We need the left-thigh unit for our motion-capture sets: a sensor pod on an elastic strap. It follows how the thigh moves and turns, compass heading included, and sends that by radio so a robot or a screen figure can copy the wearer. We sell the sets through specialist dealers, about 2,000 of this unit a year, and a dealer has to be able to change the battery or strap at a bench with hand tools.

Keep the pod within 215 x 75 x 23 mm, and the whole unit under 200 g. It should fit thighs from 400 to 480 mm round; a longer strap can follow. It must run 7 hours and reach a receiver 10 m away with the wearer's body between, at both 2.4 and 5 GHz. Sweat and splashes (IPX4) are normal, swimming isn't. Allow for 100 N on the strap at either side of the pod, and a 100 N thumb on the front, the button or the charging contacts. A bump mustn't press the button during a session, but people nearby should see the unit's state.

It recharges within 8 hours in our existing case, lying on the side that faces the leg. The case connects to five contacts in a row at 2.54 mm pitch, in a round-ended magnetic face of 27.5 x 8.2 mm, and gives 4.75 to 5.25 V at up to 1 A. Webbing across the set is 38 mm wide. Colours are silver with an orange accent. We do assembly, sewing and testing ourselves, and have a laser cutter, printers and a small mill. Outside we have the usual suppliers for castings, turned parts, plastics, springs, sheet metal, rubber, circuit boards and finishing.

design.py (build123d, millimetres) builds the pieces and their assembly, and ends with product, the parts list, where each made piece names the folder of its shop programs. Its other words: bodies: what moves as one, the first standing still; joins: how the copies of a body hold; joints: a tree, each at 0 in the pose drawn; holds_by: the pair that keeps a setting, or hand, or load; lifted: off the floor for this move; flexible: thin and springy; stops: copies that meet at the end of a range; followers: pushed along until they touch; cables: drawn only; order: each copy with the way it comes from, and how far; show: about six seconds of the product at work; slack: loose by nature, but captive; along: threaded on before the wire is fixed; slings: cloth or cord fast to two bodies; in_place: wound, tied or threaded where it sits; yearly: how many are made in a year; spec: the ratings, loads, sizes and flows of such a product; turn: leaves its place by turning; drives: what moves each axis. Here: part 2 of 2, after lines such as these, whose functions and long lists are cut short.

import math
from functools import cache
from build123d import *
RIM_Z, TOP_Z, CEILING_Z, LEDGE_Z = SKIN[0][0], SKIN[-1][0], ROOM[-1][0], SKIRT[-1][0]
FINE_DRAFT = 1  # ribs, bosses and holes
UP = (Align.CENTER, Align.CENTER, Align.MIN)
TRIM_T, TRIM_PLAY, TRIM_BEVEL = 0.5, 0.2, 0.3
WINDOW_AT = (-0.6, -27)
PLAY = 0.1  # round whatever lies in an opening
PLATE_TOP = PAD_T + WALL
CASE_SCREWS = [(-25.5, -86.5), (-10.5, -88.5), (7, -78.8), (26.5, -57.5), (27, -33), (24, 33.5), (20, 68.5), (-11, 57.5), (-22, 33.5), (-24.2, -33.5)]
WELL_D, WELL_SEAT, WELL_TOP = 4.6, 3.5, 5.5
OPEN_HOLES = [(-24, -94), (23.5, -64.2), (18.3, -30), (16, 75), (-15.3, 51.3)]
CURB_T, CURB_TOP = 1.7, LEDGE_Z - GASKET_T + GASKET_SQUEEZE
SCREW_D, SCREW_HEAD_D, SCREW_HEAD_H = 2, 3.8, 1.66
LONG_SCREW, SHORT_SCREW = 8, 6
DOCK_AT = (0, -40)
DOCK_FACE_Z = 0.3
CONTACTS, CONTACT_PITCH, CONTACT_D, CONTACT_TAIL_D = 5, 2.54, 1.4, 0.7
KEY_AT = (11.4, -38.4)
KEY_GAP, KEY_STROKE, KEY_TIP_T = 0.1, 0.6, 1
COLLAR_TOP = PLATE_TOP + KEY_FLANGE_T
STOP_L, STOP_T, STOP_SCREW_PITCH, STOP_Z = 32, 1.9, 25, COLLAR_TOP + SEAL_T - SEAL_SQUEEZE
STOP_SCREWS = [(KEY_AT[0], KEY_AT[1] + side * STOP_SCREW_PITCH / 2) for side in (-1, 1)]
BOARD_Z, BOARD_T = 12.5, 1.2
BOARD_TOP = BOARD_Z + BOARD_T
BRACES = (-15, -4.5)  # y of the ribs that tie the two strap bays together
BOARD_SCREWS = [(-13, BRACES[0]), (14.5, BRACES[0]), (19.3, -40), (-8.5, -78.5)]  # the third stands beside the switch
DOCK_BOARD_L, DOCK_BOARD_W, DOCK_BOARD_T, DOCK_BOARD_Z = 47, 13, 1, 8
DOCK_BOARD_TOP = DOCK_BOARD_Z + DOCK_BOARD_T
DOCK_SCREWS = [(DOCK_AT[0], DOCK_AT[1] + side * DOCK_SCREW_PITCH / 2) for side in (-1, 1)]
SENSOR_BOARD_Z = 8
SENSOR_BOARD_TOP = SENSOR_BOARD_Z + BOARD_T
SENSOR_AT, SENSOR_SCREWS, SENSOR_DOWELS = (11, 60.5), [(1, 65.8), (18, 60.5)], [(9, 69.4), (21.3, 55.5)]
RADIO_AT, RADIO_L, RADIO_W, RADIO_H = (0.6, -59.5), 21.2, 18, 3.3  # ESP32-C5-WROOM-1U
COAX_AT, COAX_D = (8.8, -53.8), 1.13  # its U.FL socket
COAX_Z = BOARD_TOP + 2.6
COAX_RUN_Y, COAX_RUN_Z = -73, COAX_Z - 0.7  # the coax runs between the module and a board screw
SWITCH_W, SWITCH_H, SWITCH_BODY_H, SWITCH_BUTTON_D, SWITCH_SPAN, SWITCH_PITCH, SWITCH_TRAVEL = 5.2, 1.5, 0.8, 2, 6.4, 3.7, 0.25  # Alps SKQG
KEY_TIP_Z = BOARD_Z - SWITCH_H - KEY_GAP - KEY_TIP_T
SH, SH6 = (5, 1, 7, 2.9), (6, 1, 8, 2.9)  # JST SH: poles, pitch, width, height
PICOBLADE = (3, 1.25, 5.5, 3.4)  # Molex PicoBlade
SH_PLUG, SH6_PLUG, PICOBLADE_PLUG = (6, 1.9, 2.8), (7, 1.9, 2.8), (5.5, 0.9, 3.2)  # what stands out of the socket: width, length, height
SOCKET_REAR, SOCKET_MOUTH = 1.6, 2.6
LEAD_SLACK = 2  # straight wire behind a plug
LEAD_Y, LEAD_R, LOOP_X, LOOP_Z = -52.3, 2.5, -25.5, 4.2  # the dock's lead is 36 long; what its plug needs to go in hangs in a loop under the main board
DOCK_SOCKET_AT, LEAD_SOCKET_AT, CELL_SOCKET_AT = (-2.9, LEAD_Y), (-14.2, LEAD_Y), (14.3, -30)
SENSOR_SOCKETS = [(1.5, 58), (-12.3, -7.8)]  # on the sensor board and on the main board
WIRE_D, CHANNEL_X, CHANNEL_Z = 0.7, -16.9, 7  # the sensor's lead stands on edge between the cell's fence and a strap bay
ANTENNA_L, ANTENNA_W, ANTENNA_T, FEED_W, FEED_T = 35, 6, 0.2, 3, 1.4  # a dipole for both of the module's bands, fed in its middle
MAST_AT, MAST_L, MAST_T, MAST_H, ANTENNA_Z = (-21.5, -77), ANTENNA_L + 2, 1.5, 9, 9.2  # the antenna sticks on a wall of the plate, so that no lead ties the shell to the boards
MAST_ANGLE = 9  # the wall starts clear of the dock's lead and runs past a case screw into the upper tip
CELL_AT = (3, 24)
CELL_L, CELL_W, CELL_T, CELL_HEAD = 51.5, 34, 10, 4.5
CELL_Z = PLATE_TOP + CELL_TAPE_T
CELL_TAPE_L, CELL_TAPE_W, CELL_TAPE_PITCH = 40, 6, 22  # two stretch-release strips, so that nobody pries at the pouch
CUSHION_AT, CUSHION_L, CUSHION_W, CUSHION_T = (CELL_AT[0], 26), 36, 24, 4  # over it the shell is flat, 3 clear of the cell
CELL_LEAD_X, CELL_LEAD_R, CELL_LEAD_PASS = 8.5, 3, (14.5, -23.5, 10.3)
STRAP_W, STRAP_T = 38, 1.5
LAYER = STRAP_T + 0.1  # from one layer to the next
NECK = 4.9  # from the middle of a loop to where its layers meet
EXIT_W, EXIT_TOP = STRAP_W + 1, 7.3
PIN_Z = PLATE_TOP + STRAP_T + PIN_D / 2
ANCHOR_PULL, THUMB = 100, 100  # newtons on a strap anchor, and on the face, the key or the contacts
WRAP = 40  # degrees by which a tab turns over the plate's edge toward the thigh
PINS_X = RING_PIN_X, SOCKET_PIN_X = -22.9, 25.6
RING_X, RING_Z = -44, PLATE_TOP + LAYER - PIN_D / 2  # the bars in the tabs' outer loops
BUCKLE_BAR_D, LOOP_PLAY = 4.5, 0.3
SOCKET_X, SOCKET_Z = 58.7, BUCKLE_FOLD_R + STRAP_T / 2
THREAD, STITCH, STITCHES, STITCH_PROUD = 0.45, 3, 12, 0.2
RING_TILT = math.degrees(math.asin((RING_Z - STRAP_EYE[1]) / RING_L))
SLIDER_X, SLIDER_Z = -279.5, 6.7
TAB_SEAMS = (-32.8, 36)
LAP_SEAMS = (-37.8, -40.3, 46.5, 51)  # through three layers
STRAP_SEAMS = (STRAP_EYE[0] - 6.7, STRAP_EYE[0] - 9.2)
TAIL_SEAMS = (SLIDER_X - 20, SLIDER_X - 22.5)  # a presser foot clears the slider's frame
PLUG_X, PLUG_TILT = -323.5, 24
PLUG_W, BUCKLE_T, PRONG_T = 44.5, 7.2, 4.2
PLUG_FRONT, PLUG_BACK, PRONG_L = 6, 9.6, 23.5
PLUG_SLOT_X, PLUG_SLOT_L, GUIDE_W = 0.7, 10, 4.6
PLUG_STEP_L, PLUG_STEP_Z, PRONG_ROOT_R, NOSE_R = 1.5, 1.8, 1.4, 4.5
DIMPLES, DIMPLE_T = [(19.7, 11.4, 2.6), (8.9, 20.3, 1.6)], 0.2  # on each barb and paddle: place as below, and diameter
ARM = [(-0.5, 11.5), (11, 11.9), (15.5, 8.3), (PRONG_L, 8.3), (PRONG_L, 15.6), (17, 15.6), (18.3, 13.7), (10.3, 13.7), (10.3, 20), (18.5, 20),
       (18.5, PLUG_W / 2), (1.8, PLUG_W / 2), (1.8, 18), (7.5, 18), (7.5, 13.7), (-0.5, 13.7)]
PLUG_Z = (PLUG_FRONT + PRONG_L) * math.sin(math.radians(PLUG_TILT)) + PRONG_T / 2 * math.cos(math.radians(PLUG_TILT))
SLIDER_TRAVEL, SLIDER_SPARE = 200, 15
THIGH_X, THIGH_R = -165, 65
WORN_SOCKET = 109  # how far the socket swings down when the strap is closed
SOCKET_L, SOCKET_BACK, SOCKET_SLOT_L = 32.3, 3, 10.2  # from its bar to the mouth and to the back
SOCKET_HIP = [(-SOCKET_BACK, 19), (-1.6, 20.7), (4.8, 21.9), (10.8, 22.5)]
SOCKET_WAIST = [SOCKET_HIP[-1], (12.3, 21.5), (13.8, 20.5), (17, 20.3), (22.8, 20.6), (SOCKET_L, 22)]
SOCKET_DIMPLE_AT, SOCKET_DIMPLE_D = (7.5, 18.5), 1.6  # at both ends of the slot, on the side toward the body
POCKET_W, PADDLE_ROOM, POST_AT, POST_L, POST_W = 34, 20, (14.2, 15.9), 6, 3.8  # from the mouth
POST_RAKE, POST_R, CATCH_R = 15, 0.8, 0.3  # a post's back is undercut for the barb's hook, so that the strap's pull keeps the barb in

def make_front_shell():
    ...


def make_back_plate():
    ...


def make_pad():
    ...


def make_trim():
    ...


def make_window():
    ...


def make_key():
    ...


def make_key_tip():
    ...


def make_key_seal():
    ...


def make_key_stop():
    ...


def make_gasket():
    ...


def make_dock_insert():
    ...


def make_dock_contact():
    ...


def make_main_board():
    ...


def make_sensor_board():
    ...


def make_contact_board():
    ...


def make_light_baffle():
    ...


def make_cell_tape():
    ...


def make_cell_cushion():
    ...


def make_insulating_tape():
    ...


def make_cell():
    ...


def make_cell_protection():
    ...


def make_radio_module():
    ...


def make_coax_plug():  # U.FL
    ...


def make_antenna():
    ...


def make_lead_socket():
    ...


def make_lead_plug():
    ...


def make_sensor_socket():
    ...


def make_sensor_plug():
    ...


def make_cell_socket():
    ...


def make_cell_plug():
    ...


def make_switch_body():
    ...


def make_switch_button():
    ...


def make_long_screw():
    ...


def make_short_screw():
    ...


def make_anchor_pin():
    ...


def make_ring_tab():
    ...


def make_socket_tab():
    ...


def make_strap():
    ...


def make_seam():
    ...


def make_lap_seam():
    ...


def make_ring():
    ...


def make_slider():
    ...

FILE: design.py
def make_buckle_plug():
    front, tip, half = -PLUG_FRONT, -PLUG_FRONT - PRONG_L, PLUG_W / 2
    with BuildPart() as plug:
        with BuildSketch() as base:
            Polygon((front, -half), (PLUG_BACK, 0.8 - half), (PLUG_BACK, half - 0.8), (front, half), align=None)
            fillet(base.vertices().group_by(Axis.X)[-1], 2.5)
        extrude(amount=BUCKLE_T / 2, both=True)
        with BuildSketch(Plane.XZ):  # thinner toward the strap
            Polygon((front, -BUCKLE_T / 2), (0, -BUCKLE_T / 2), (PLUG_BACK, -1.2), (PLUG_BACK, 2.2), (0, BUCKLE_T / 2), (front, BUCKLE_T / 2), align=None)
        extrude(amount=PLUG_W, both=True, mode=Mode.INTERSECT)
        with BuildSketch():
            with Locations((PLUG_SLOT_X, 0)):
                RectangleRounded(PLUG_SLOT_L, EXIT_W, 0.6)
        extrude(amount=BUCKLE_T, both=True, mode=Mode.SUBTRACT)
        with Locations((PLUG_SLOT_X + PLUG_SLOT_L / 2, 0, PLUG_STEP_Z)):  # a step along the rear bar
            Box(2 * PLUG_STEP_L, EXIT_W, BUCKLE_T, align=UP, mode=Mode.SUBTRACT)
        Cylinder(BUCKLE_BAR_D / 2, EXIT_W + 2, rotation=(90, 0, 0))
        with BuildSketch() as prongs:
            Polygon(*[(front - u, v) for u, v in ARM], align=None)
            fillet([v for v in prongs.vertices() if tip + PLAY < v.X < front], 0.6)
            for corner, r in zip(prongs.vertices().group_by(Axis.X)[0].sort_by(Axis.Y), (1.8, NOSE_R)):
                fillet(prongs.vertices().sort_by_distance(corner)[0], r)
            mirror(about=Plane.XZ)
        extrude(amount=PRONG_T / 2, both=True)
        with BuildSketch() as guide:
            with Locations((front - PRONG_L / 2, 0)):
                Rectangle(PRONG_L, GUIDE_W)
            fillet(guide.vertices().group_by(Axis.X)[0], 1.8)
        extrude(amount=PRONG_T / 2, both=True)
        fillet([edge for edge in plug.edges().filter_by(Axis.Z) if abs(edge.center().X - front) < PLAY and abs(edge.center().Y) < ARM[-1][1] + PLAY], PRONG_ROOT_R)
        for u, v, d in DIMPLES:
            with Locations(*[(front - u, arm * v, side * PRONG_T / 2) for arm in (-1, 1) for side in (-1, 1)]):
                Cylinder(d / 2, 2 * DIMPLE_T, mode=Mode.SUBTRACT)
        with Locations(*[(front - PRONG_L / 2 + 0.8, 0, side * PRONG_T / 2) for side in (-1, 1)]):
            Box(PRONG_L - 3.5, 2.4, 1.6, mode=Mode.SUBTRACT)
    return plug.part


def make_buckle_socket():
    with BuildSketch() as posts:
        with Locations((SOCKET_L - POST_AT[0], POST_AT[1])):
            Trapezoid(POST_L, POST_W, 90 - POST_RAKE, 90)
        fillet(posts.vertices().sort_by(Axis.X)[1:], POST_R)
        fillet(posts.vertices().sort_by(Axis.X)[0], CATCH_R)
        mirror(about=Plane.XZ)
    with BuildPart() as socket:
        with BuildSketch():
            with BuildLine():
                Spline(*SOCKET_HIP, tangents=[(0, 1), (1, 0)])
                Spline(*SOCKET_WAIST, tangents=[(1, 0), (1, 0.18)])
                Polyline(SOCKET_WAIST[-1], (SOCKET_L, 0), (-SOCKET_BACK, 0), SOCKET_HIP[0])
            make_face()
            mirror(about=Plane.XZ)
        extrude(amount=BUCKLE_T / 2, both=True)
        with BuildSketch(Plane.XZ):  # thinner toward the strap
            Polygon((-SOCKET_BACK - 1.5, -2.8), (6, -BUCKLE_T / 2), (SOCKET_L + 1, -BUCKLE_T / 2), (SOCKET_L + 1, BUCKLE_T / 2), (6, BUCKLE_T / 2), (-SOCKET_BACK - 1.5, 2.8), align=None)
        extrude(amount=PLUG_W, both=True, mode=Mode.INTERSECT)
        Box(SOCKET_SLOT_L, EXIT_W, 2 * BUCKLE_T, mode=Mode.SUBTRACT)  # the slot for 38 mm webbing
        Cylinder(BUCKLE_BAR_D / 2, EXIT_W + 1.5, rotation=(90, 0, 0))
        with Locations(*[(SOCKET_DIMPLE_AT[0], side * SOCKET_DIMPLE_AT[1], -BUCKLE_T / 2) for side in (-1, 1)]):
            Cylinder(SOCKET_DIMPLE_D / 2, 2 * DIMPLE_T, mode=Mode.SUBTRACT)
        with BuildSketch():  # the pocket, open at the sides for the paddles, with a post for each barb
            with Locations((SOCKET_L, 0)):
                Rectangle(2 * (PRONG_L + 1), POCKET_W)
                Rectangle(2 * PADDLE_ROOM, 2 * PLUG_W)
            add(posts.sketch, mode=Mode.SUBTRACT)
        extrude(amount=PRONG_T / 2 + 0.2, both=True, mode=Mode.SUBTRACT)
    return socket.part


ANTENNA = Location(MAST_AT, MAST_ANGLE) * Location((MAST_T / 2, 0, PLATE_TOP), (0, -FINE_DRAFT, 0)) * Plane((0, 0, ANTENNA_Z - PLATE_TOP), x_dir=(0, -1, 0), z_dir=(-1, 0, 0)).location

if __name__ == "__main__":
    contact, long_screw, short_screw, pin, seam = make_dock_contact(), make_long_screw(), make_short_screw(), make_anchor_pin(), make_seam()
    lead_socket, lead_plug, sensor_socket, sensor_plug, lap_seam = make_lead_socket(), make_lead_plug(), make_sensor_socket(), make_sensor_plug(), make_lap_seam()
    cell_tape = make_cell_tape()
    under_board = Location((*KEY_AT, BOARD_Z), (180, 0, 90))
    lead_ends = [Location((*DOCK_SOCKET_AT, DOCK_BOARD_TOP), (0, 0, -90)), Location((*LEAD_SOCKET_AT, BOARD_TOP), (0, 0, -90))]
    sensor_ends = [Location((*SENSOR_SOCKETS[0], SENSOR_BOARD_TOP), (0, 0, -90)), Location((*SENSOR_SOCKETS[1], BOARD_TOP), (0, 0, 180))]
    assembly = Compound(children=[
        Location((0, 0, 0)) * make_back_plate(),  # Back plate-1
        Location((0, 0, 0)) * make_front_shell(),  # Front shell-1
        Location((0, 0, 0)) * make_pad(),  # Pad-1
        Location((0, 0, TOP_Z - TRIM_T)) * make_trim(),  # Trim-1
        Location((*WINDOW_AT, CEILING_Z)) * make_window(),  # Window-1
        Location((*KEY_AT, PLATE_TOP)) * make_key(),  # Key-1
        Location((*KEY_AT, COLLAR_TOP)) * make_key_seal(),  # Key seal-1
        Location((*KEY_AT, KEY_TIP_Z)) * make_key_tip(),  # Key tip-1
        Location((*KEY_AT, STOP_Z)) * make_key_stop(),  # Key stop-1
        *[Location((x, y, STOP_Z + STOP_T)) * short_screw for x, y in STOP_SCREWS],  # Key stop screw
        Location((0, 0, CURB_TOP)) * make_gasket(),  # Gasket-1
        *[Location((x, y, WELL_SEAT), (180, 0, 0)) * long_screw for x, y in CASE_SCREWS],  # Case screw
        Location((*DOCK_AT, 0)) * make_dock_insert(),  # Dock insert-1
        *[Location((*DOCK_AT, 0)) * place * contact for place in GridLocations(1, CONTACT_PITCH, 1, CONTACTS)],  # Dock contact
        Location((*DOCK_AT, DOCK_BOARD_Z)) * make_contact_board(),  # Contact board-1
        *[Location((x, y, DOCK_BOARD_TOP)) * short_screw for x, y in DOCK_SCREWS],  # Contact board screw
        Location((0, 0, BOARD_Z)) * make_main_board(),  # Main board-1
        *[Location((x, y, BOARD_TOP)) * long_screw for x, y in BOARD_SCREWS],  # Main board screw
        Location((*RADIO_AT, BOARD_TOP)) * make_radio_module(),  # Radio module-1
        under_board * make_switch_body(),  # Switch body-1
        under_board * make_switch_button(),  # Switch button-1
        *[place * lead_socket for place in lead_ends],  # Lead socket
        *[place * lead_plug for place in lead_ends],  # Lead plug
        Location((0, 0, SENSOR_BOARD_Z)) * make_sensor_board(),  # Sensor board-1
        *[Location((x, y, SENSOR_BOARD_TOP)) * short_screw for x, y in SENSOR_SCREWS],  # Sensor board screw
        *[place * sensor_socket for place in sensor_ends],  # Sensor socket
        *[place * sensor_plug for place in sensor_ends],  # Sensor plug
        Location((*CELL_SOCKET_AT, BOARD_TOP), (0, 0, 90)) * make_cell_socket(),  # Cell socket-1
        Location((*CELL_SOCKET_AT, BOARD_TOP), (0, 0, 90)) * make_cell_plug(),  # Cell plug-1
        Location((*COAX_AT, COAX_Z), (0, 0, -90)) * make_coax_plug(),  # Coax plug-1
        ANTENNA * make_antenna(),  # Antenna-1
        Location((*WINDOW_AT, BOARD_TOP)) * make_light_baffle(),  # Light baffle-1
        *[Location((CELL_AT[0] + side * CELL_TAPE_PITCH / 2, CELL_AT[1], PLATE_TOP)) * cell_tape for side in (-1, 1)],  # Cell tape
        Location((*CELL_AT, CELL_Z)) * make_cell(),  # Cell-1
        Location((*CELL_AT, CELL_Z)) * make_cell_protection(),  # Cell protection-1
        Location((*CUSHION_AT, CEILING_Z - CUSHION_T)) * make_cell_cushion(),  # Cell cushion-1
        Location((*OPEN_HOLES[2], PLATE_TOP)) * make_insulating_tape(),  # Insulating tape-1
        *[Location((x, 0, PIN_Z), (90, 0, 0)) * pin for x in PINS_X],  # Anchor pin
        Location((0, 0, 0)) * make_ring_tab(),  # Ring tab-1
        Location((0, 0, 0)) * make_socket_tab(),  # Socket tab-1
        Location((0, 0, 0)) * make_strap(),  # Strap-1
        *[Location((x, 0, PLATE_TOP + (STRAP_T + LAYER) / 2)) * seam for x in TAB_SEAMS],  # Tab seam
        *[Location((x, 0, PLATE_TOP + STRAP_T / 2)) * lap_seam for x in LAP_SEAMS],  # Lap seam
        *[Location((x, 0, STITCH_PROUD + (STRAP_T + LAYER) / 2)) * seam for x in STRAP_SEAMS + TAIL_SEAMS],  # Strap seam
        Location((RING_X, 0, RING_Z), (0, -RING_TILT, 0)) * make_ring(),  # Ring-1
        Location((SLIDER_X, 0, SLIDER_Z)) * make_slider(),  # Slider-1
        Location((PLUG_X, 0, PLUG_Z), (0, -PLUG_TILT, 0)) * make_buckle_plug(),  # Buckle plug-1
        Location((SOCKET_X, 0, SOCKET_Z)) * make_buckle_socket(),  # Buckle socket-1
    ])


def copies(name, count):
    return [f"{name}-{k + 1}" for k in range(count)]


def dock_lead(k):
    """One wire from the contact board: down into a loop on the plate, up inside the curb and round the main board's edge."""
    y = LEAD_Y - (k - (SH[0] - 1) / 2) * SH[1]
    low, high = DOCK_BOARD_TOP + SH[3] / 2, BOARD_TOP + SH[3] / 2
    start, end = (place[0] - SOCKET_MOUTH - SH_PLUG[1] for place in (DOCK_SOCKET_AT, LEAD_SOCKET_AT))
    way = [(start, low, -1, 0), (start - LEAD_SLACK, low, -1, 0), (start - LEAD_SLACK - LEAD_R, (low + LOOP_Z) / 2, 0, -1), (start - LEAD_SLACK - 2 * LEAD_R, LOOP_Z, -1, 0),
           (LOOP_X + LEAD_R, LOOP_Z, -1, 0), (LOOP_X, LOOP_Z + LEAD_R, 0, 1), (LOOP_X, LEDGE_Z, 0, 1), (end - 2 * LEAD_SLACK, high - LEAD_R / 2, 1, 1.2), (end - LEAD_SLACK / 2, high, 1, 0), (end, high, 1, 0)]
    return [["pod", [x, y, z], [across, 0, up]] for x, z, across, up in way]


def cell_lead(k):
    """One wire from the cell, under the main board, past the key's stop and up round the board's edge."""
    aside = (k - 1) * PICOBLADE[1]
    high, y = BOARD_TOP + PICOBLADE[3] / 2, CELL_SOCKET_AT[1] + aside
    low = high - 2 * CELL_LEAD_R
    end = CELL_SOCKET_AT[0] + SOCKET_MOUTH + PICOBLADE_PLUG[1]
    turn = end + CELL_LEAD_R
    return [["pod", [CELL_LEAD_X + aside, CELL_AT[1] - CELL_L / 2, low], [0, -1, 0]], ["pod", [CELL_LEAD_X + aside, BRACES[0], low], [0, -1, 0]],
            ["pod", [CELL_LEAD_PASS[0] + aside / math.sqrt(2), CELL_LEAD_PASS[1] + aside / math.sqrt(2), CELL_LEAD_PASS[2]], [1, -1, 0]], ["pod", [turn, y, low], [1, -0.5, 0]],
            ["pod", [turn + CELL_LEAD_R, y, low + CELL_LEAD_R], [0, 0, 1]], ["pod", [turn, y, high], [-1, 0, 0]], ["pod", [end, y, high], [-1, 0, 0]]]


def sensor_lead(k):
    """One wire from the main board, down into the channel beside the cell, and round the cell's foot to the sensor board."""
    aside, out = (SH6[0] - 1) / 2 - k, SOCKET_MOUTH + SH6_PLUG[1]
    (end_x, end_y), (start_x, start_y) = SENSOR_SOCKETS
    head, foot, edgewise = CELL_AT[1] - CELL_L / 2 + CELL_HEAD, CELL_AT[1] + CELL_L / 2, CHANNEL_Z + aside * (WIRE_D + 0.05)
    return [["pod", [start_x + aside * SH6[1], start_y + out, BOARD_TOP + SH6[3] / 2], [0, 1, 0]], ["pod", [CHANNEL_X + (aside + 1) * WIRE_D / 2, head + 2, edgewise + 6.5], [0, 1, -0.5]],
            ["pod", [CHANNEL_X, head + 16, edgewise], [0, 1, 0]], ["pod", [CHANNEL_X, foot - 2, edgewise], [0, 1, 0]], ["pod", [CHANNEL_X + 5, foot + 3, edgewise + 1], [1, 0, 0.3]],
            ["pod", [end_x - out, end_y + aside * SH6[1], SENSOR_BOARD_TOP + SH6[3] / 2], [1, 0, 0]]]


def worn(gap):
    """The joints' values with the strap round the thigh and the plug in line with the socket, so far from its seat."""
    turned = lambda way, angle: way.rotate(Axis.Z, angle)
    plug_turn = 360 - WORN_SOCKET - PLUG_TILT
    bar = Vector(SOCKET_X, SOCKET_Z) + turned(Vector(SOCKET_L + PLUG_FRONT + gap, 0), -WORN_SOCKET)
    reach = bar + turned(Vector(THIGH_X - PLUG_X, -THIGH_R - PLUG_Z), plug_turn) - Vector(RING_X, RING_Z)
    drop = THIGH_R + RING_Z
    along = math.sqrt(reach.length ** 2 - drop ** 2)
    ring = math.degrees(math.atan2(-reach.Y, -reach.X) - math.atan2(drop, along))
    return {"socket": WORN_SOCKET, "ring": ring, "strap.slide": RING_X - THIGH_X - along, "strap.turn": plug_turn - ring}


FEED = (ANTENNA * Pos(0, FEED_W / 2, -ANTENNA_T - FEED_T / 2)).position
FEED_WAY, FEED_BEND = Vector(1, 0, 0).rotate(Axis.Z, MAST_ANGLE), COAX_RUN_Z - FEED.Z
# The coax goes round the radio module and over the board's edge, and meets the antenna square to its length; its bow lets the plug be lifted
COAX = [["pod", [COAX_AT[0] + 3.4, COAX_AT[1], COAX_Z], [1, 0, 0]], ["pod", [COAX_AT[0] + 8, COAX_AT[1] - 5, COAX_Z], [0, -1, 0]], ["pod", [RADIO_AT[0], COAX_RUN_Y, COAX_RUN_Z], [-1, 0, 0]],
        ["pod", list(Vector(FEED.X, FEED.Y, COAX_RUN_Z) + FEED_WAY * FEED_BEND), list(-FEED_WAY)], ["pod", list(FEED), [0, 0, -1]]]
BUCKLE = {"bought": "side-release buckle 38 mm with finger paddles, acetal, black", "material": "pom", "finish": "black plastic"}
DOCK = "magnetic dock connector, 5 poles at 2.54 mm, 2 A, with two magnets and mounting ears"
CELL = "lithium polymer pouch cell 103450, 3.7 V, 1800 mAh, with protection board, NTC thermistor and three leads"
SWITCH = "tactile switch 5.2 x 5.2 x 1.5, surface mount, 1.6 N"
STAINLESS = {"material": "stainless steel 316", "finish": "stainless steel"}  # A4: it bears sweat and leaves the compass alone
THREAD_STOCK = {"bought": "polyester sewing thread, Tex 70", "material": "fabric", "finish": "#242424 fabric", "grams": 0.02, "flexible": True}
CONTACT_COPIES = copies("Dock contact", CONTACTS)
RING_TAB_SEAMS, SOCKET_TAB_SEAMS = ["Tab seam-1", "Lap seam-1", "Lap seam-2"], ["Tab seam-2", "Lap seam-3", "Lap seam-4"]
RING_SEAMS, SLIDER_SEAMS = ["Strap seam-1", "Strap seam-2"], ["Strap seam-3", "Strap seam-4"]

product = {
    "name": "Left-thigh motion sensor pod with elastic strap",
    "yearly": 2000,
    "pieces": {
        # the silver paint is free of metal, so that the antenna works under it
        "Front shell": {"folder": "front_shell", "material": "PC-ABS", "finish": "#c4c5c3 paint"},
        "Back plate": {"folder": "back_plate", "material": "PC-ABS GF20", "finish": "#c4c5c3 paint"},  # 20% glass fibre, about twice as stiff
        "Key": {"folder": "key", "material": "PC-ABS", "finish": "#c4c5c3 paint"},
        "Window": {"folder": "window", "material": "PC", "finish": "#6f6a60 translucent plastic"},
        "Trim": {"folder": "trim", "material": "PC", "finish": "#d0620f plastic"},
        "Pad": {"folder": "pad", "material": "rubber EPDM", "finish": "black rubber"},
        "Main board": {"folder": "main_board", "material": "FR4", "finish": "green"},
        "Contact board": {"folder": "contact_board", "material": "FR4", "finish": "green"},
        "Sensor board": {"folder": "sensor_board", "material": "FR4", "finish": "green"},
        "Key seal": {"folder": "key_seal", "material": "foam", "finish": "black foam"},
        "Key tip": {"folder": "key_tip", "material": "rubber EPDM", "finish": "black rubber"},
        "Key stop": {"folder": "key_stop", "material": "aluminium 5052-H32", "finish": "aluminium"},
        "Gasket": {"folder": "gasket", "material": "foam", "finish": "black foam"},
        "Light baffle": {"folder": "light_baffle", "material": "foam", "finish": "black foam"},
        "Cell cushion": {"folder": "cell_cushion", "material": "foam", "finish": "dark grey foam"},
        "Cell tape": {"folder": "cell_tape", "material": "foam stretch-release", "finish": "black foam"},
        "Anchor pin": {"folder": "anchor_pin", **STAINLESS},
        "Ring tab": {"folder": "ring_tab", "material": "fabric", "finish": "black fabric", "flexible": True},
        "Socket tab": {"folder": "socket_tab", "material": "fabric", "finish": "black fabric", "flexible": True},
        # elastic webbing of polyester and rubber, drawn unstretched; the tabs are plain polyester
        "Strap": {"folder": "strap", "material": "fabric", "finish": "black fabric", "flexible": True},
        "Tab seam": THREAD_STOCK,
        "Lap seam": {**THREAD_STOCK, "grams": 0.025},
        "Strap seam": THREAD_STOCK,
        "Ring": {"bought": "welded wire loop for 38 mm webbing, 2.5 mm steel, black", "material": "steel", "finish": "blackened steel", "grams": 3.7},
        "Slider": {"bought": "three-bar slider for 38 mm webbing, acetal, black", "material": "pom", "finish": "black plastic", "grams": 3.2},
        "Buckle plug": {**BUCKLE, "grams": 5.4},
        "Buckle socket": {**BUCKLE, "grams": 6.2},
        "Case screw": {"bought": f"TAPPING {SCREW_D}x{LONG_SCREW}", **STAINLESS},

        "Main board screw": {"bought": f"TAPPING {SCREW_D}x{LONG_SCREW}", **STAINLESS},
        "Contact board screw": {"bought": f"TAPPING {SCREW_D}x{SHORT_SCREW}", **STAINLESS},
        "Sensor board screw": {"bought": f"TAPPING {SCREW_D}x{SHORT_SCREW}", **STAINLESS},
        "Key stop screw": {"bought": f"TAPPING {SCREW_D}x{SHORT_SCREW}", **STAINLESS},
        "Dock insert": {"bought": DOCK, "material": "pa6", "finish": "black plastic", "grams": 3.1},
        "Dock contact": {"bought": DOCK, "material": "brass", "finish": "gold", "grams": 0.09},
        "Cell": {"bought": CELL, "material": "foil pouch, lithium polymer", "finish": "silver foil", "grams": 34},
        "Cell protection": {"bought": CELL, "material": "circuit board under polyimide tape", "finish": "yellow tape", "grams": 0.85},
        "Radio module": {"bought": "ESP32-C5-WROOM-1U controller module, 2.4 and 5 GHz, 3.3 V", "material": "circuit board with shield", "finish": "nickel", "grams": 2},
        "Antenna": {"bought": f"flexible adhesive dipole antenna, dual-band 2.4 and 5 GHz, 50 ohm, {ANTENNA_L} x {ANTENNA_W}, on {COAX_D} coax", "material": "polyimide, copper", "finish": "black plastic", "grams": 0.3},
        "Coax plug": {"bought": "U.FL plug", "material": "brass", "finish": "gold", "grams": 0.05},
        "Switch body": {"bought": SWITCH, "material": "pa6", "finish": "black plastic", "grams": 0.05},
        "Switch button": {"bought": SWITCH, "material": "pom", "finish": "grey plastic", "grams": 0.01},
        "Lead socket": {"bought": "JST SH socket SM05B-SRSS-TB, 5 poles, 1 A", "material": "pa6", "finish": "#e8e2d0 plastic", "grams": 0.1},
        "Lead plug": {"bought": "JST SH plug SHR-05V-S, 5 poles, keyed, 1 A", "material": "pbt", "finish": "white plastic", "grams": 0.06},
        "Sensor socket": {"bought": "JST SH socket SM06B-SRSS-TB, 6 poles, 1 A", "material": "pa6", "finish": "#e8e2d0 plastic", "grams": 0.11},
        "Sensor plug": {"bought": "JST SH plug SHR-06V-S, 6 poles, keyed, 1 A", "material": "pbt", "finish": "white plastic", "grams": 0.07},
        "Cell socket": {"bought": "Molex PicoBlade socket 53261-0371, 3 poles, 1 A", "material": "pa6", "finish": "#e8e2d0 plastic", "grams": 0.1},
        "Cell plug": {"bought": "Molex PicoBlade plug 51021-0300, 3 poles, keyed, 1 A", "material": "pbt", "finish": "white plastic", "grams": 0.06},
        "Insulating tape": {"bought": "polyimide adhesive dot, 7 mm", "material": "polyimide", "finish": "#b86a14 tape", "grams": 0.01},
    },
    "bodies": {"pod": ["Back plate-1"], "key": ["Key-1", "Key tip-1"], "button": ["Switch button-1"], "socket": ["Buckle socket-1"], "ring": ["Ring-1", "Strap-1", *RING_SEAMS], "slider": ["Slider-1", "Buckle plug-1", *SLIDER_SEAMS]},
    "joins": [
        ["Pad-1", "Back plate-1", "glue"], ["Trim-1", "Front shell-1", "glue"], ["Window-1", "Front shell-1", "glue"], ["Antenna-1", "Back plate-1", "glue"], ["Cell cushion-1", "Front shell-1", "glue"],
        *[[copy, "Back plate-1", "glue"] for copy in copies("Cell tape", 2)], *[["Cell-1", copy, "glue"] for copy in copies("Cell tape", 2)], ["Insulating tape-1", "Back plate-1", "glue"], ["Light baffle-1", "Main board-1", "glue"],
        ["Key seal-1", "Back plate-1", "glue"], ["Key tip-1", "Key-1", "glue"], ["Gasket-1", "Back plate-1", "glue"], ["Dock insert-1", "Back plate-1", "glue"],
        *[[copy, "Contact board-1", "solder"] for copy in (*CONTACT_COPIES, "Lead socket-1")],
        *[[copy, "Main board-1", "solder"] for copy in ("Radio module-1", "Switch body-1", "Lead socket-2", "Sensor socket-2", "Cell socket-1")],
        ["Sensor socket-1", "Sensor board-1", "solder"],
        # these plugs hold by their own friction locks and come out again
        *[[f"{lead} plug-{k}", f"{lead} socket-{k}", "press"] for lead in ("Lead", "Sensor") for k in (1, 2)], ["Cell plug-1", "Cell socket-1", "press"], ["Coax plug-1", "Radio module-1", "press"],
        ["Cell protection-1", "Cell-1", "solder"],  # the cell's maker welds its tabs to this board and tapes it down
        ["Strap-1", "Ring-1", "linked"],
        *[[seam, "Ring tab-1", "sew"] for seam in RING_TAB_SEAMS],
        *[[seam, "Socket tab-1", "sew"] for seam in SOCKET_TAB_SEAMS],
        *[[seam, "Strap-1", "sew"] for seam in copies("Strap seam", 4)],
    ],
    "joints": [
        # the key lies captive between the plate and its stop; its seal presses it back on the plate
        {"name": "key", "type": "slide", "on": "pod", "moves": "key", "at": [*KEY_AT, PLATE_TOP], "axis": [0, 0, 1], "range": [0, KEY_STROKE]},
        {"name": "button", "type": "slide", "on": "pod", "moves": "button", "at": [*KEY_AT, BOARD_Z - SWITCH_H], "axis": [0, 0, 1], "range": [0, SWITCH_TRAVEL]},
        {"name": "socket", "type": "hinge", "on": "pod", "moves": "socket", "at": [SOCKET_X, 0, SOCKET_Z], "axis": [0, 1, 0], "slack": True, "lifted": True},
        {"name": "ring", "type": "hinge", "on": "pod", "moves": "ring", "at": [RING_X, 0, RING_Z], "axis": [0, -1, 0], "slack": True, "lifted": True},
        {"name": "strap", "type": "turn-slide", "on": "ring", "moves": "slider", "at": [THIGH_X, 0, -THIGH_R], "axis": [1, 0, 0], "about": [0, -1, 0],
         "range": {"slide": [-SLIDER_SPARE, SLIDER_TRAVEL - SLIDER_SPARE], "turn": [0, 215]}, "holds_by": ["Strap-1", "Slider-1"], "lifted": True},
    ],
    "slings": [["Strap-1", "ring", "slider"]],
    "stops": [{"joint": "key", "at": 0, "between": ["Key-1", "Back plate-1"]}, {"joint": "key", "at": KEY_STROKE, "between": ["Key-1", "Key stop-1"]}],
    "followers": [{"joint": "button", "between": ["Switch button-1", "Key tip-1"], "toward": -1}],
    # Supply: the dock gives 4.75 to 5.25 V, 1 A, through the contacts, the contact board and the five-wire lead (5 V, D-, D+, docked, ground)
    #   to a 1 A fuse, an ideal diode and the charger, which puts 0.3 A into the cell in about 7 h.
    # With the load the pod draws 0.5 A mean and 0.75 A peak. From 4.75 V, behind 0.33 ohm, that leaves the charger 4.53 V, of the 4.45 V it needs,
    #   and 4.44 V in a radio peak; it cuts its current back only under 4.3 V.
    # Off the dock no contact is live: the ideal diode blocks the 5 V line, "docked" is pulled to ground until the dock puts its 5 V on it,
    #   and only then does a switch join the data lines to the module.
    # The cell gives 3.0 to 4.2 V, 0.2 A mean and 0.45 A peak, through its protection and the three-wire lead (plus, thermistor, minus);
    #   a regulator makes 3.3 V, 0.6 A at most, of cell or dock for the radio module, the sensor and the four lamps.
    # The nine-axis sensor takes 3.3 V, 13 mA, through the six-wire lead (3.3 V, ground, clock, data, motion, reset).
    # The module's other inputs are on the main board: fuel gauge on I2C, key (ignored during a session), docked and charging; the thermistor
    #   goes to the charger, and the coax to the antenna. The watchdog or the dock's USB resets it. There is no motor, brake, encoder, fan or stop button
    "cables": [
        *[{"d": WIRE_D, "finish": f"{colour} pvc", "through": dock_lead(k)} for k, colour in enumerate(("red", "white", "green", "yellow", "black"))],
        *[{"d": WIRE_D, "finish": f"{colour} pvc", "through": sensor_lead(k)} for k, colour in enumerate(("red", "black", "yellow", "blue", "green", "white"))],
        *[{"d": 1, "finish": f"{colour} pvc", "through": cell_lead(k)} for k, colour in enumerate(("red", "yellow", "black"))],
        {"d": COAX_D, "finish": "grey pvc", "through": COAX},
    ],
    "order": [
        {"put": ["Back plate-1"]},
        # the gasket comes on a carrier film, which a jig lays on the curb
        {"put": ["Gasket-1", "Key-1", *copies("Cell tape", 2), "Insulating tape-1"], "from": [0, 0, 1], "travel": 20},
        {"put": ["Key seal-1"], "from": [0, 0, 1], "travel": 20},
        {"put": ["Key stop-1"], "from": [0, 0, 1], "travel": 20},
        {"put": [*copies("Key stop screw", 2), "Key tip-1"], "from": [0, 0, 1], "travel": 20},
        {"put": ["Antenna-1"], "path": [[3, 0, 0], [0, 0, 15]]},
        {"group": "contacts", "steps": [
            {"put": ["Contact board-1"]},
            {"put": ["Lead socket-1"], "from": [0, 0, 1], "travel": 10},
            {"put": ["Dock insert-1", *CONTACT_COPIES], "from": [0, 0, -1], "travel": 10},
            {"put": ["Lead plug-1"], "from": [-1, 0, 0], "travel": 10}]},
        {"put": ["@contacts"], "from": [0, 0, 1], "travel": 20},
        {"put": copies("Contact board screw", 2), "from": [0, 0, 1], "travel": 20},
        {"group": "ring side", "steps": [
            {"put": ["Slider-1"]},
            {"put": ["Strap-1"], "in_place": "threaded"},  # only its tail goes round the slider's middle bar yet, so two bare layers lie under the needle
            {"put": SLIDER_SEAMS, "in_place": "threaded"},
            {"put": ["Buckle plug-1"], "along": "Strap-1"},  # the free end goes through the plug, and then back through the slider over the sewn tail
            {"put": ["Ring-1"], "along": "Strap-1"},
            {"put": RING_SEAMS, "in_place": "threaded"},
            {"put": ["Ring tab-1"], "along": "Ring-1"},
            {"put": RING_TAB_SEAMS, "in_place": "threaded"},
            {"put": ["Anchor pin-1"], "from": [0, 1, 0], "travel": 50}]},
        {"put": ["@ring side"], "from": [0, 0, 1], "travel": 20},
        {"group": "socket side", "steps": [
            {"put": ["Socket tab-1"]},
            {"put": ["Buckle socket-1"], "along": "Socket tab-1"},
            {"put": SOCKET_TAB_SEAMS, "in_place": "threaded"},
            {"put": ["Anchor pin-2"], "from": [0, 1, 0], "travel": 50}]},
        {"put": ["@socket side"], "from": [0, 0, 1], "travel": 20},
        {"put": ["Cell-1", "Cell protection-1"], "from": [0, 0, 1], "travel": 20},
        {"group": "sensor", "steps": [
            {"put": ["Sensor board-1"]},
            {"put": ["Sensor socket-1"], "from": [0, 0, 1], "travel": 10},
            {"put": ["Sensor plug-1"], "from": [-1, 0, 0], "travel": 10}]},
        {"put": ["@sensor"], "from": [0, 0, 1], "travel": 20},
        {"put": copies("Sensor board screw", 2), "from": [0, 0, 1], "travel": 20},
        {"group": "electronics", "steps": [
            {"put": ["Main board-1"]},
            {"put": ["Radio module-1", "Lead socket-2", "Sensor socket-2", "Cell socket-1"], "from": [0, 0, 1], "travel": 10},
            {"put": ["Switch body-1", "Switch button-1"], "from": [0, 0, -1], "travel": 10}]},
        {"put": ["@electronics"], "from": [0, 0, 1], "travel": 20},
        {"put": [*copies("Main board screw", 4), "Light baffle-1"], "from": [0, 0, 1], "travel": 20},
        {"put": ["Lead plug-2"], "from": [-1, 0, 0], "travel": 8},  # this plug and the next three come on their leads
        {"put": ["Sensor plug-2"], "path": [[0, 4, 0], [0, 0, 10]]},
        {"put": ["Coax plug-1"], "from": [0, 0, 1], "travel": 8},
        {"put": ["Cell plug-1"], "from": [1, 0, 0], "travel": 8},
        {"group": "front", "steps": [
            {"put": ["Front shell-1"]},
            {"put": ["Window-1", "Cell cushion-1"], "from": [0, 0, -1], "travel": 25},
            {"put": ["Trim-1"], "from": [0, 0, 1], "travel": 10}]},
        {"put": ["@front"], "from": [0, 0, 1], "travel": 30},
        {"put": copies("Case screw", 10), "from": [0, 0, -1], "travel": 20},
        {"put": ["Pad-1"], "from": [0, 0, -1], "travel": 15},
    ],
    "show": [
        {"move": {"key": KEY_STROKE}, "seconds": 0.3},
        {"move": {"key": 0}, "light": True, "seconds": 0.3},
        {"move": {"strap.slide": 120}, "seconds": 1},
        {"move": {"strap.slide": worn(PRONG_L + 6)["strap.slide"]}, "seconds": 0.8},
        {"move": worn(PRONG_L + 6), "seconds": 2},
        *[{"move": worn(gap), "seconds": 0.25, "steady": True} for gap in (20, 10, 0.1)],
        {"light": True, "seconds": 1},
    ],
    "drives": [],
    "spec": {"size": [443, 192, 20], "grams": 165, "volts": 3.7, "watts": 0.75, "run_hours": 7,
             "loads": [{"on": "Front shell-1", "newtons": THUMB, "way": [0, 0, -1], "at": [0, 0, TOP_Z]},
                       *[{"on": pin, "newtons": ANCHOR_PULL, "way": [math.copysign(1, x), 0, 0], "at": [x, 0, PIN_Z]} for pin, x in zip(copies("Anchor pin", 2), PINS_X)],
                       *[{"on": "Back plate-1", "newtons": round(ANCHOR_PULL * math.sin(math.radians(WRAP))), "way": [0, 0, -1], "at": [x + math.copysign(NECK, x), 0, PLATE_TOP]} for x in PINS_X],
                       {"on": "Key stop-1", "newtons": THUMB, "way": [0, 0, 1], "at": [*KEY_AT, STOP_Z]},
                       {"on": "Dock insert-1", "newtons": THUMB, "way": [0, 0, 1], "at": [*DOCK_AT, DOCK_FACE_Z]}]},
}
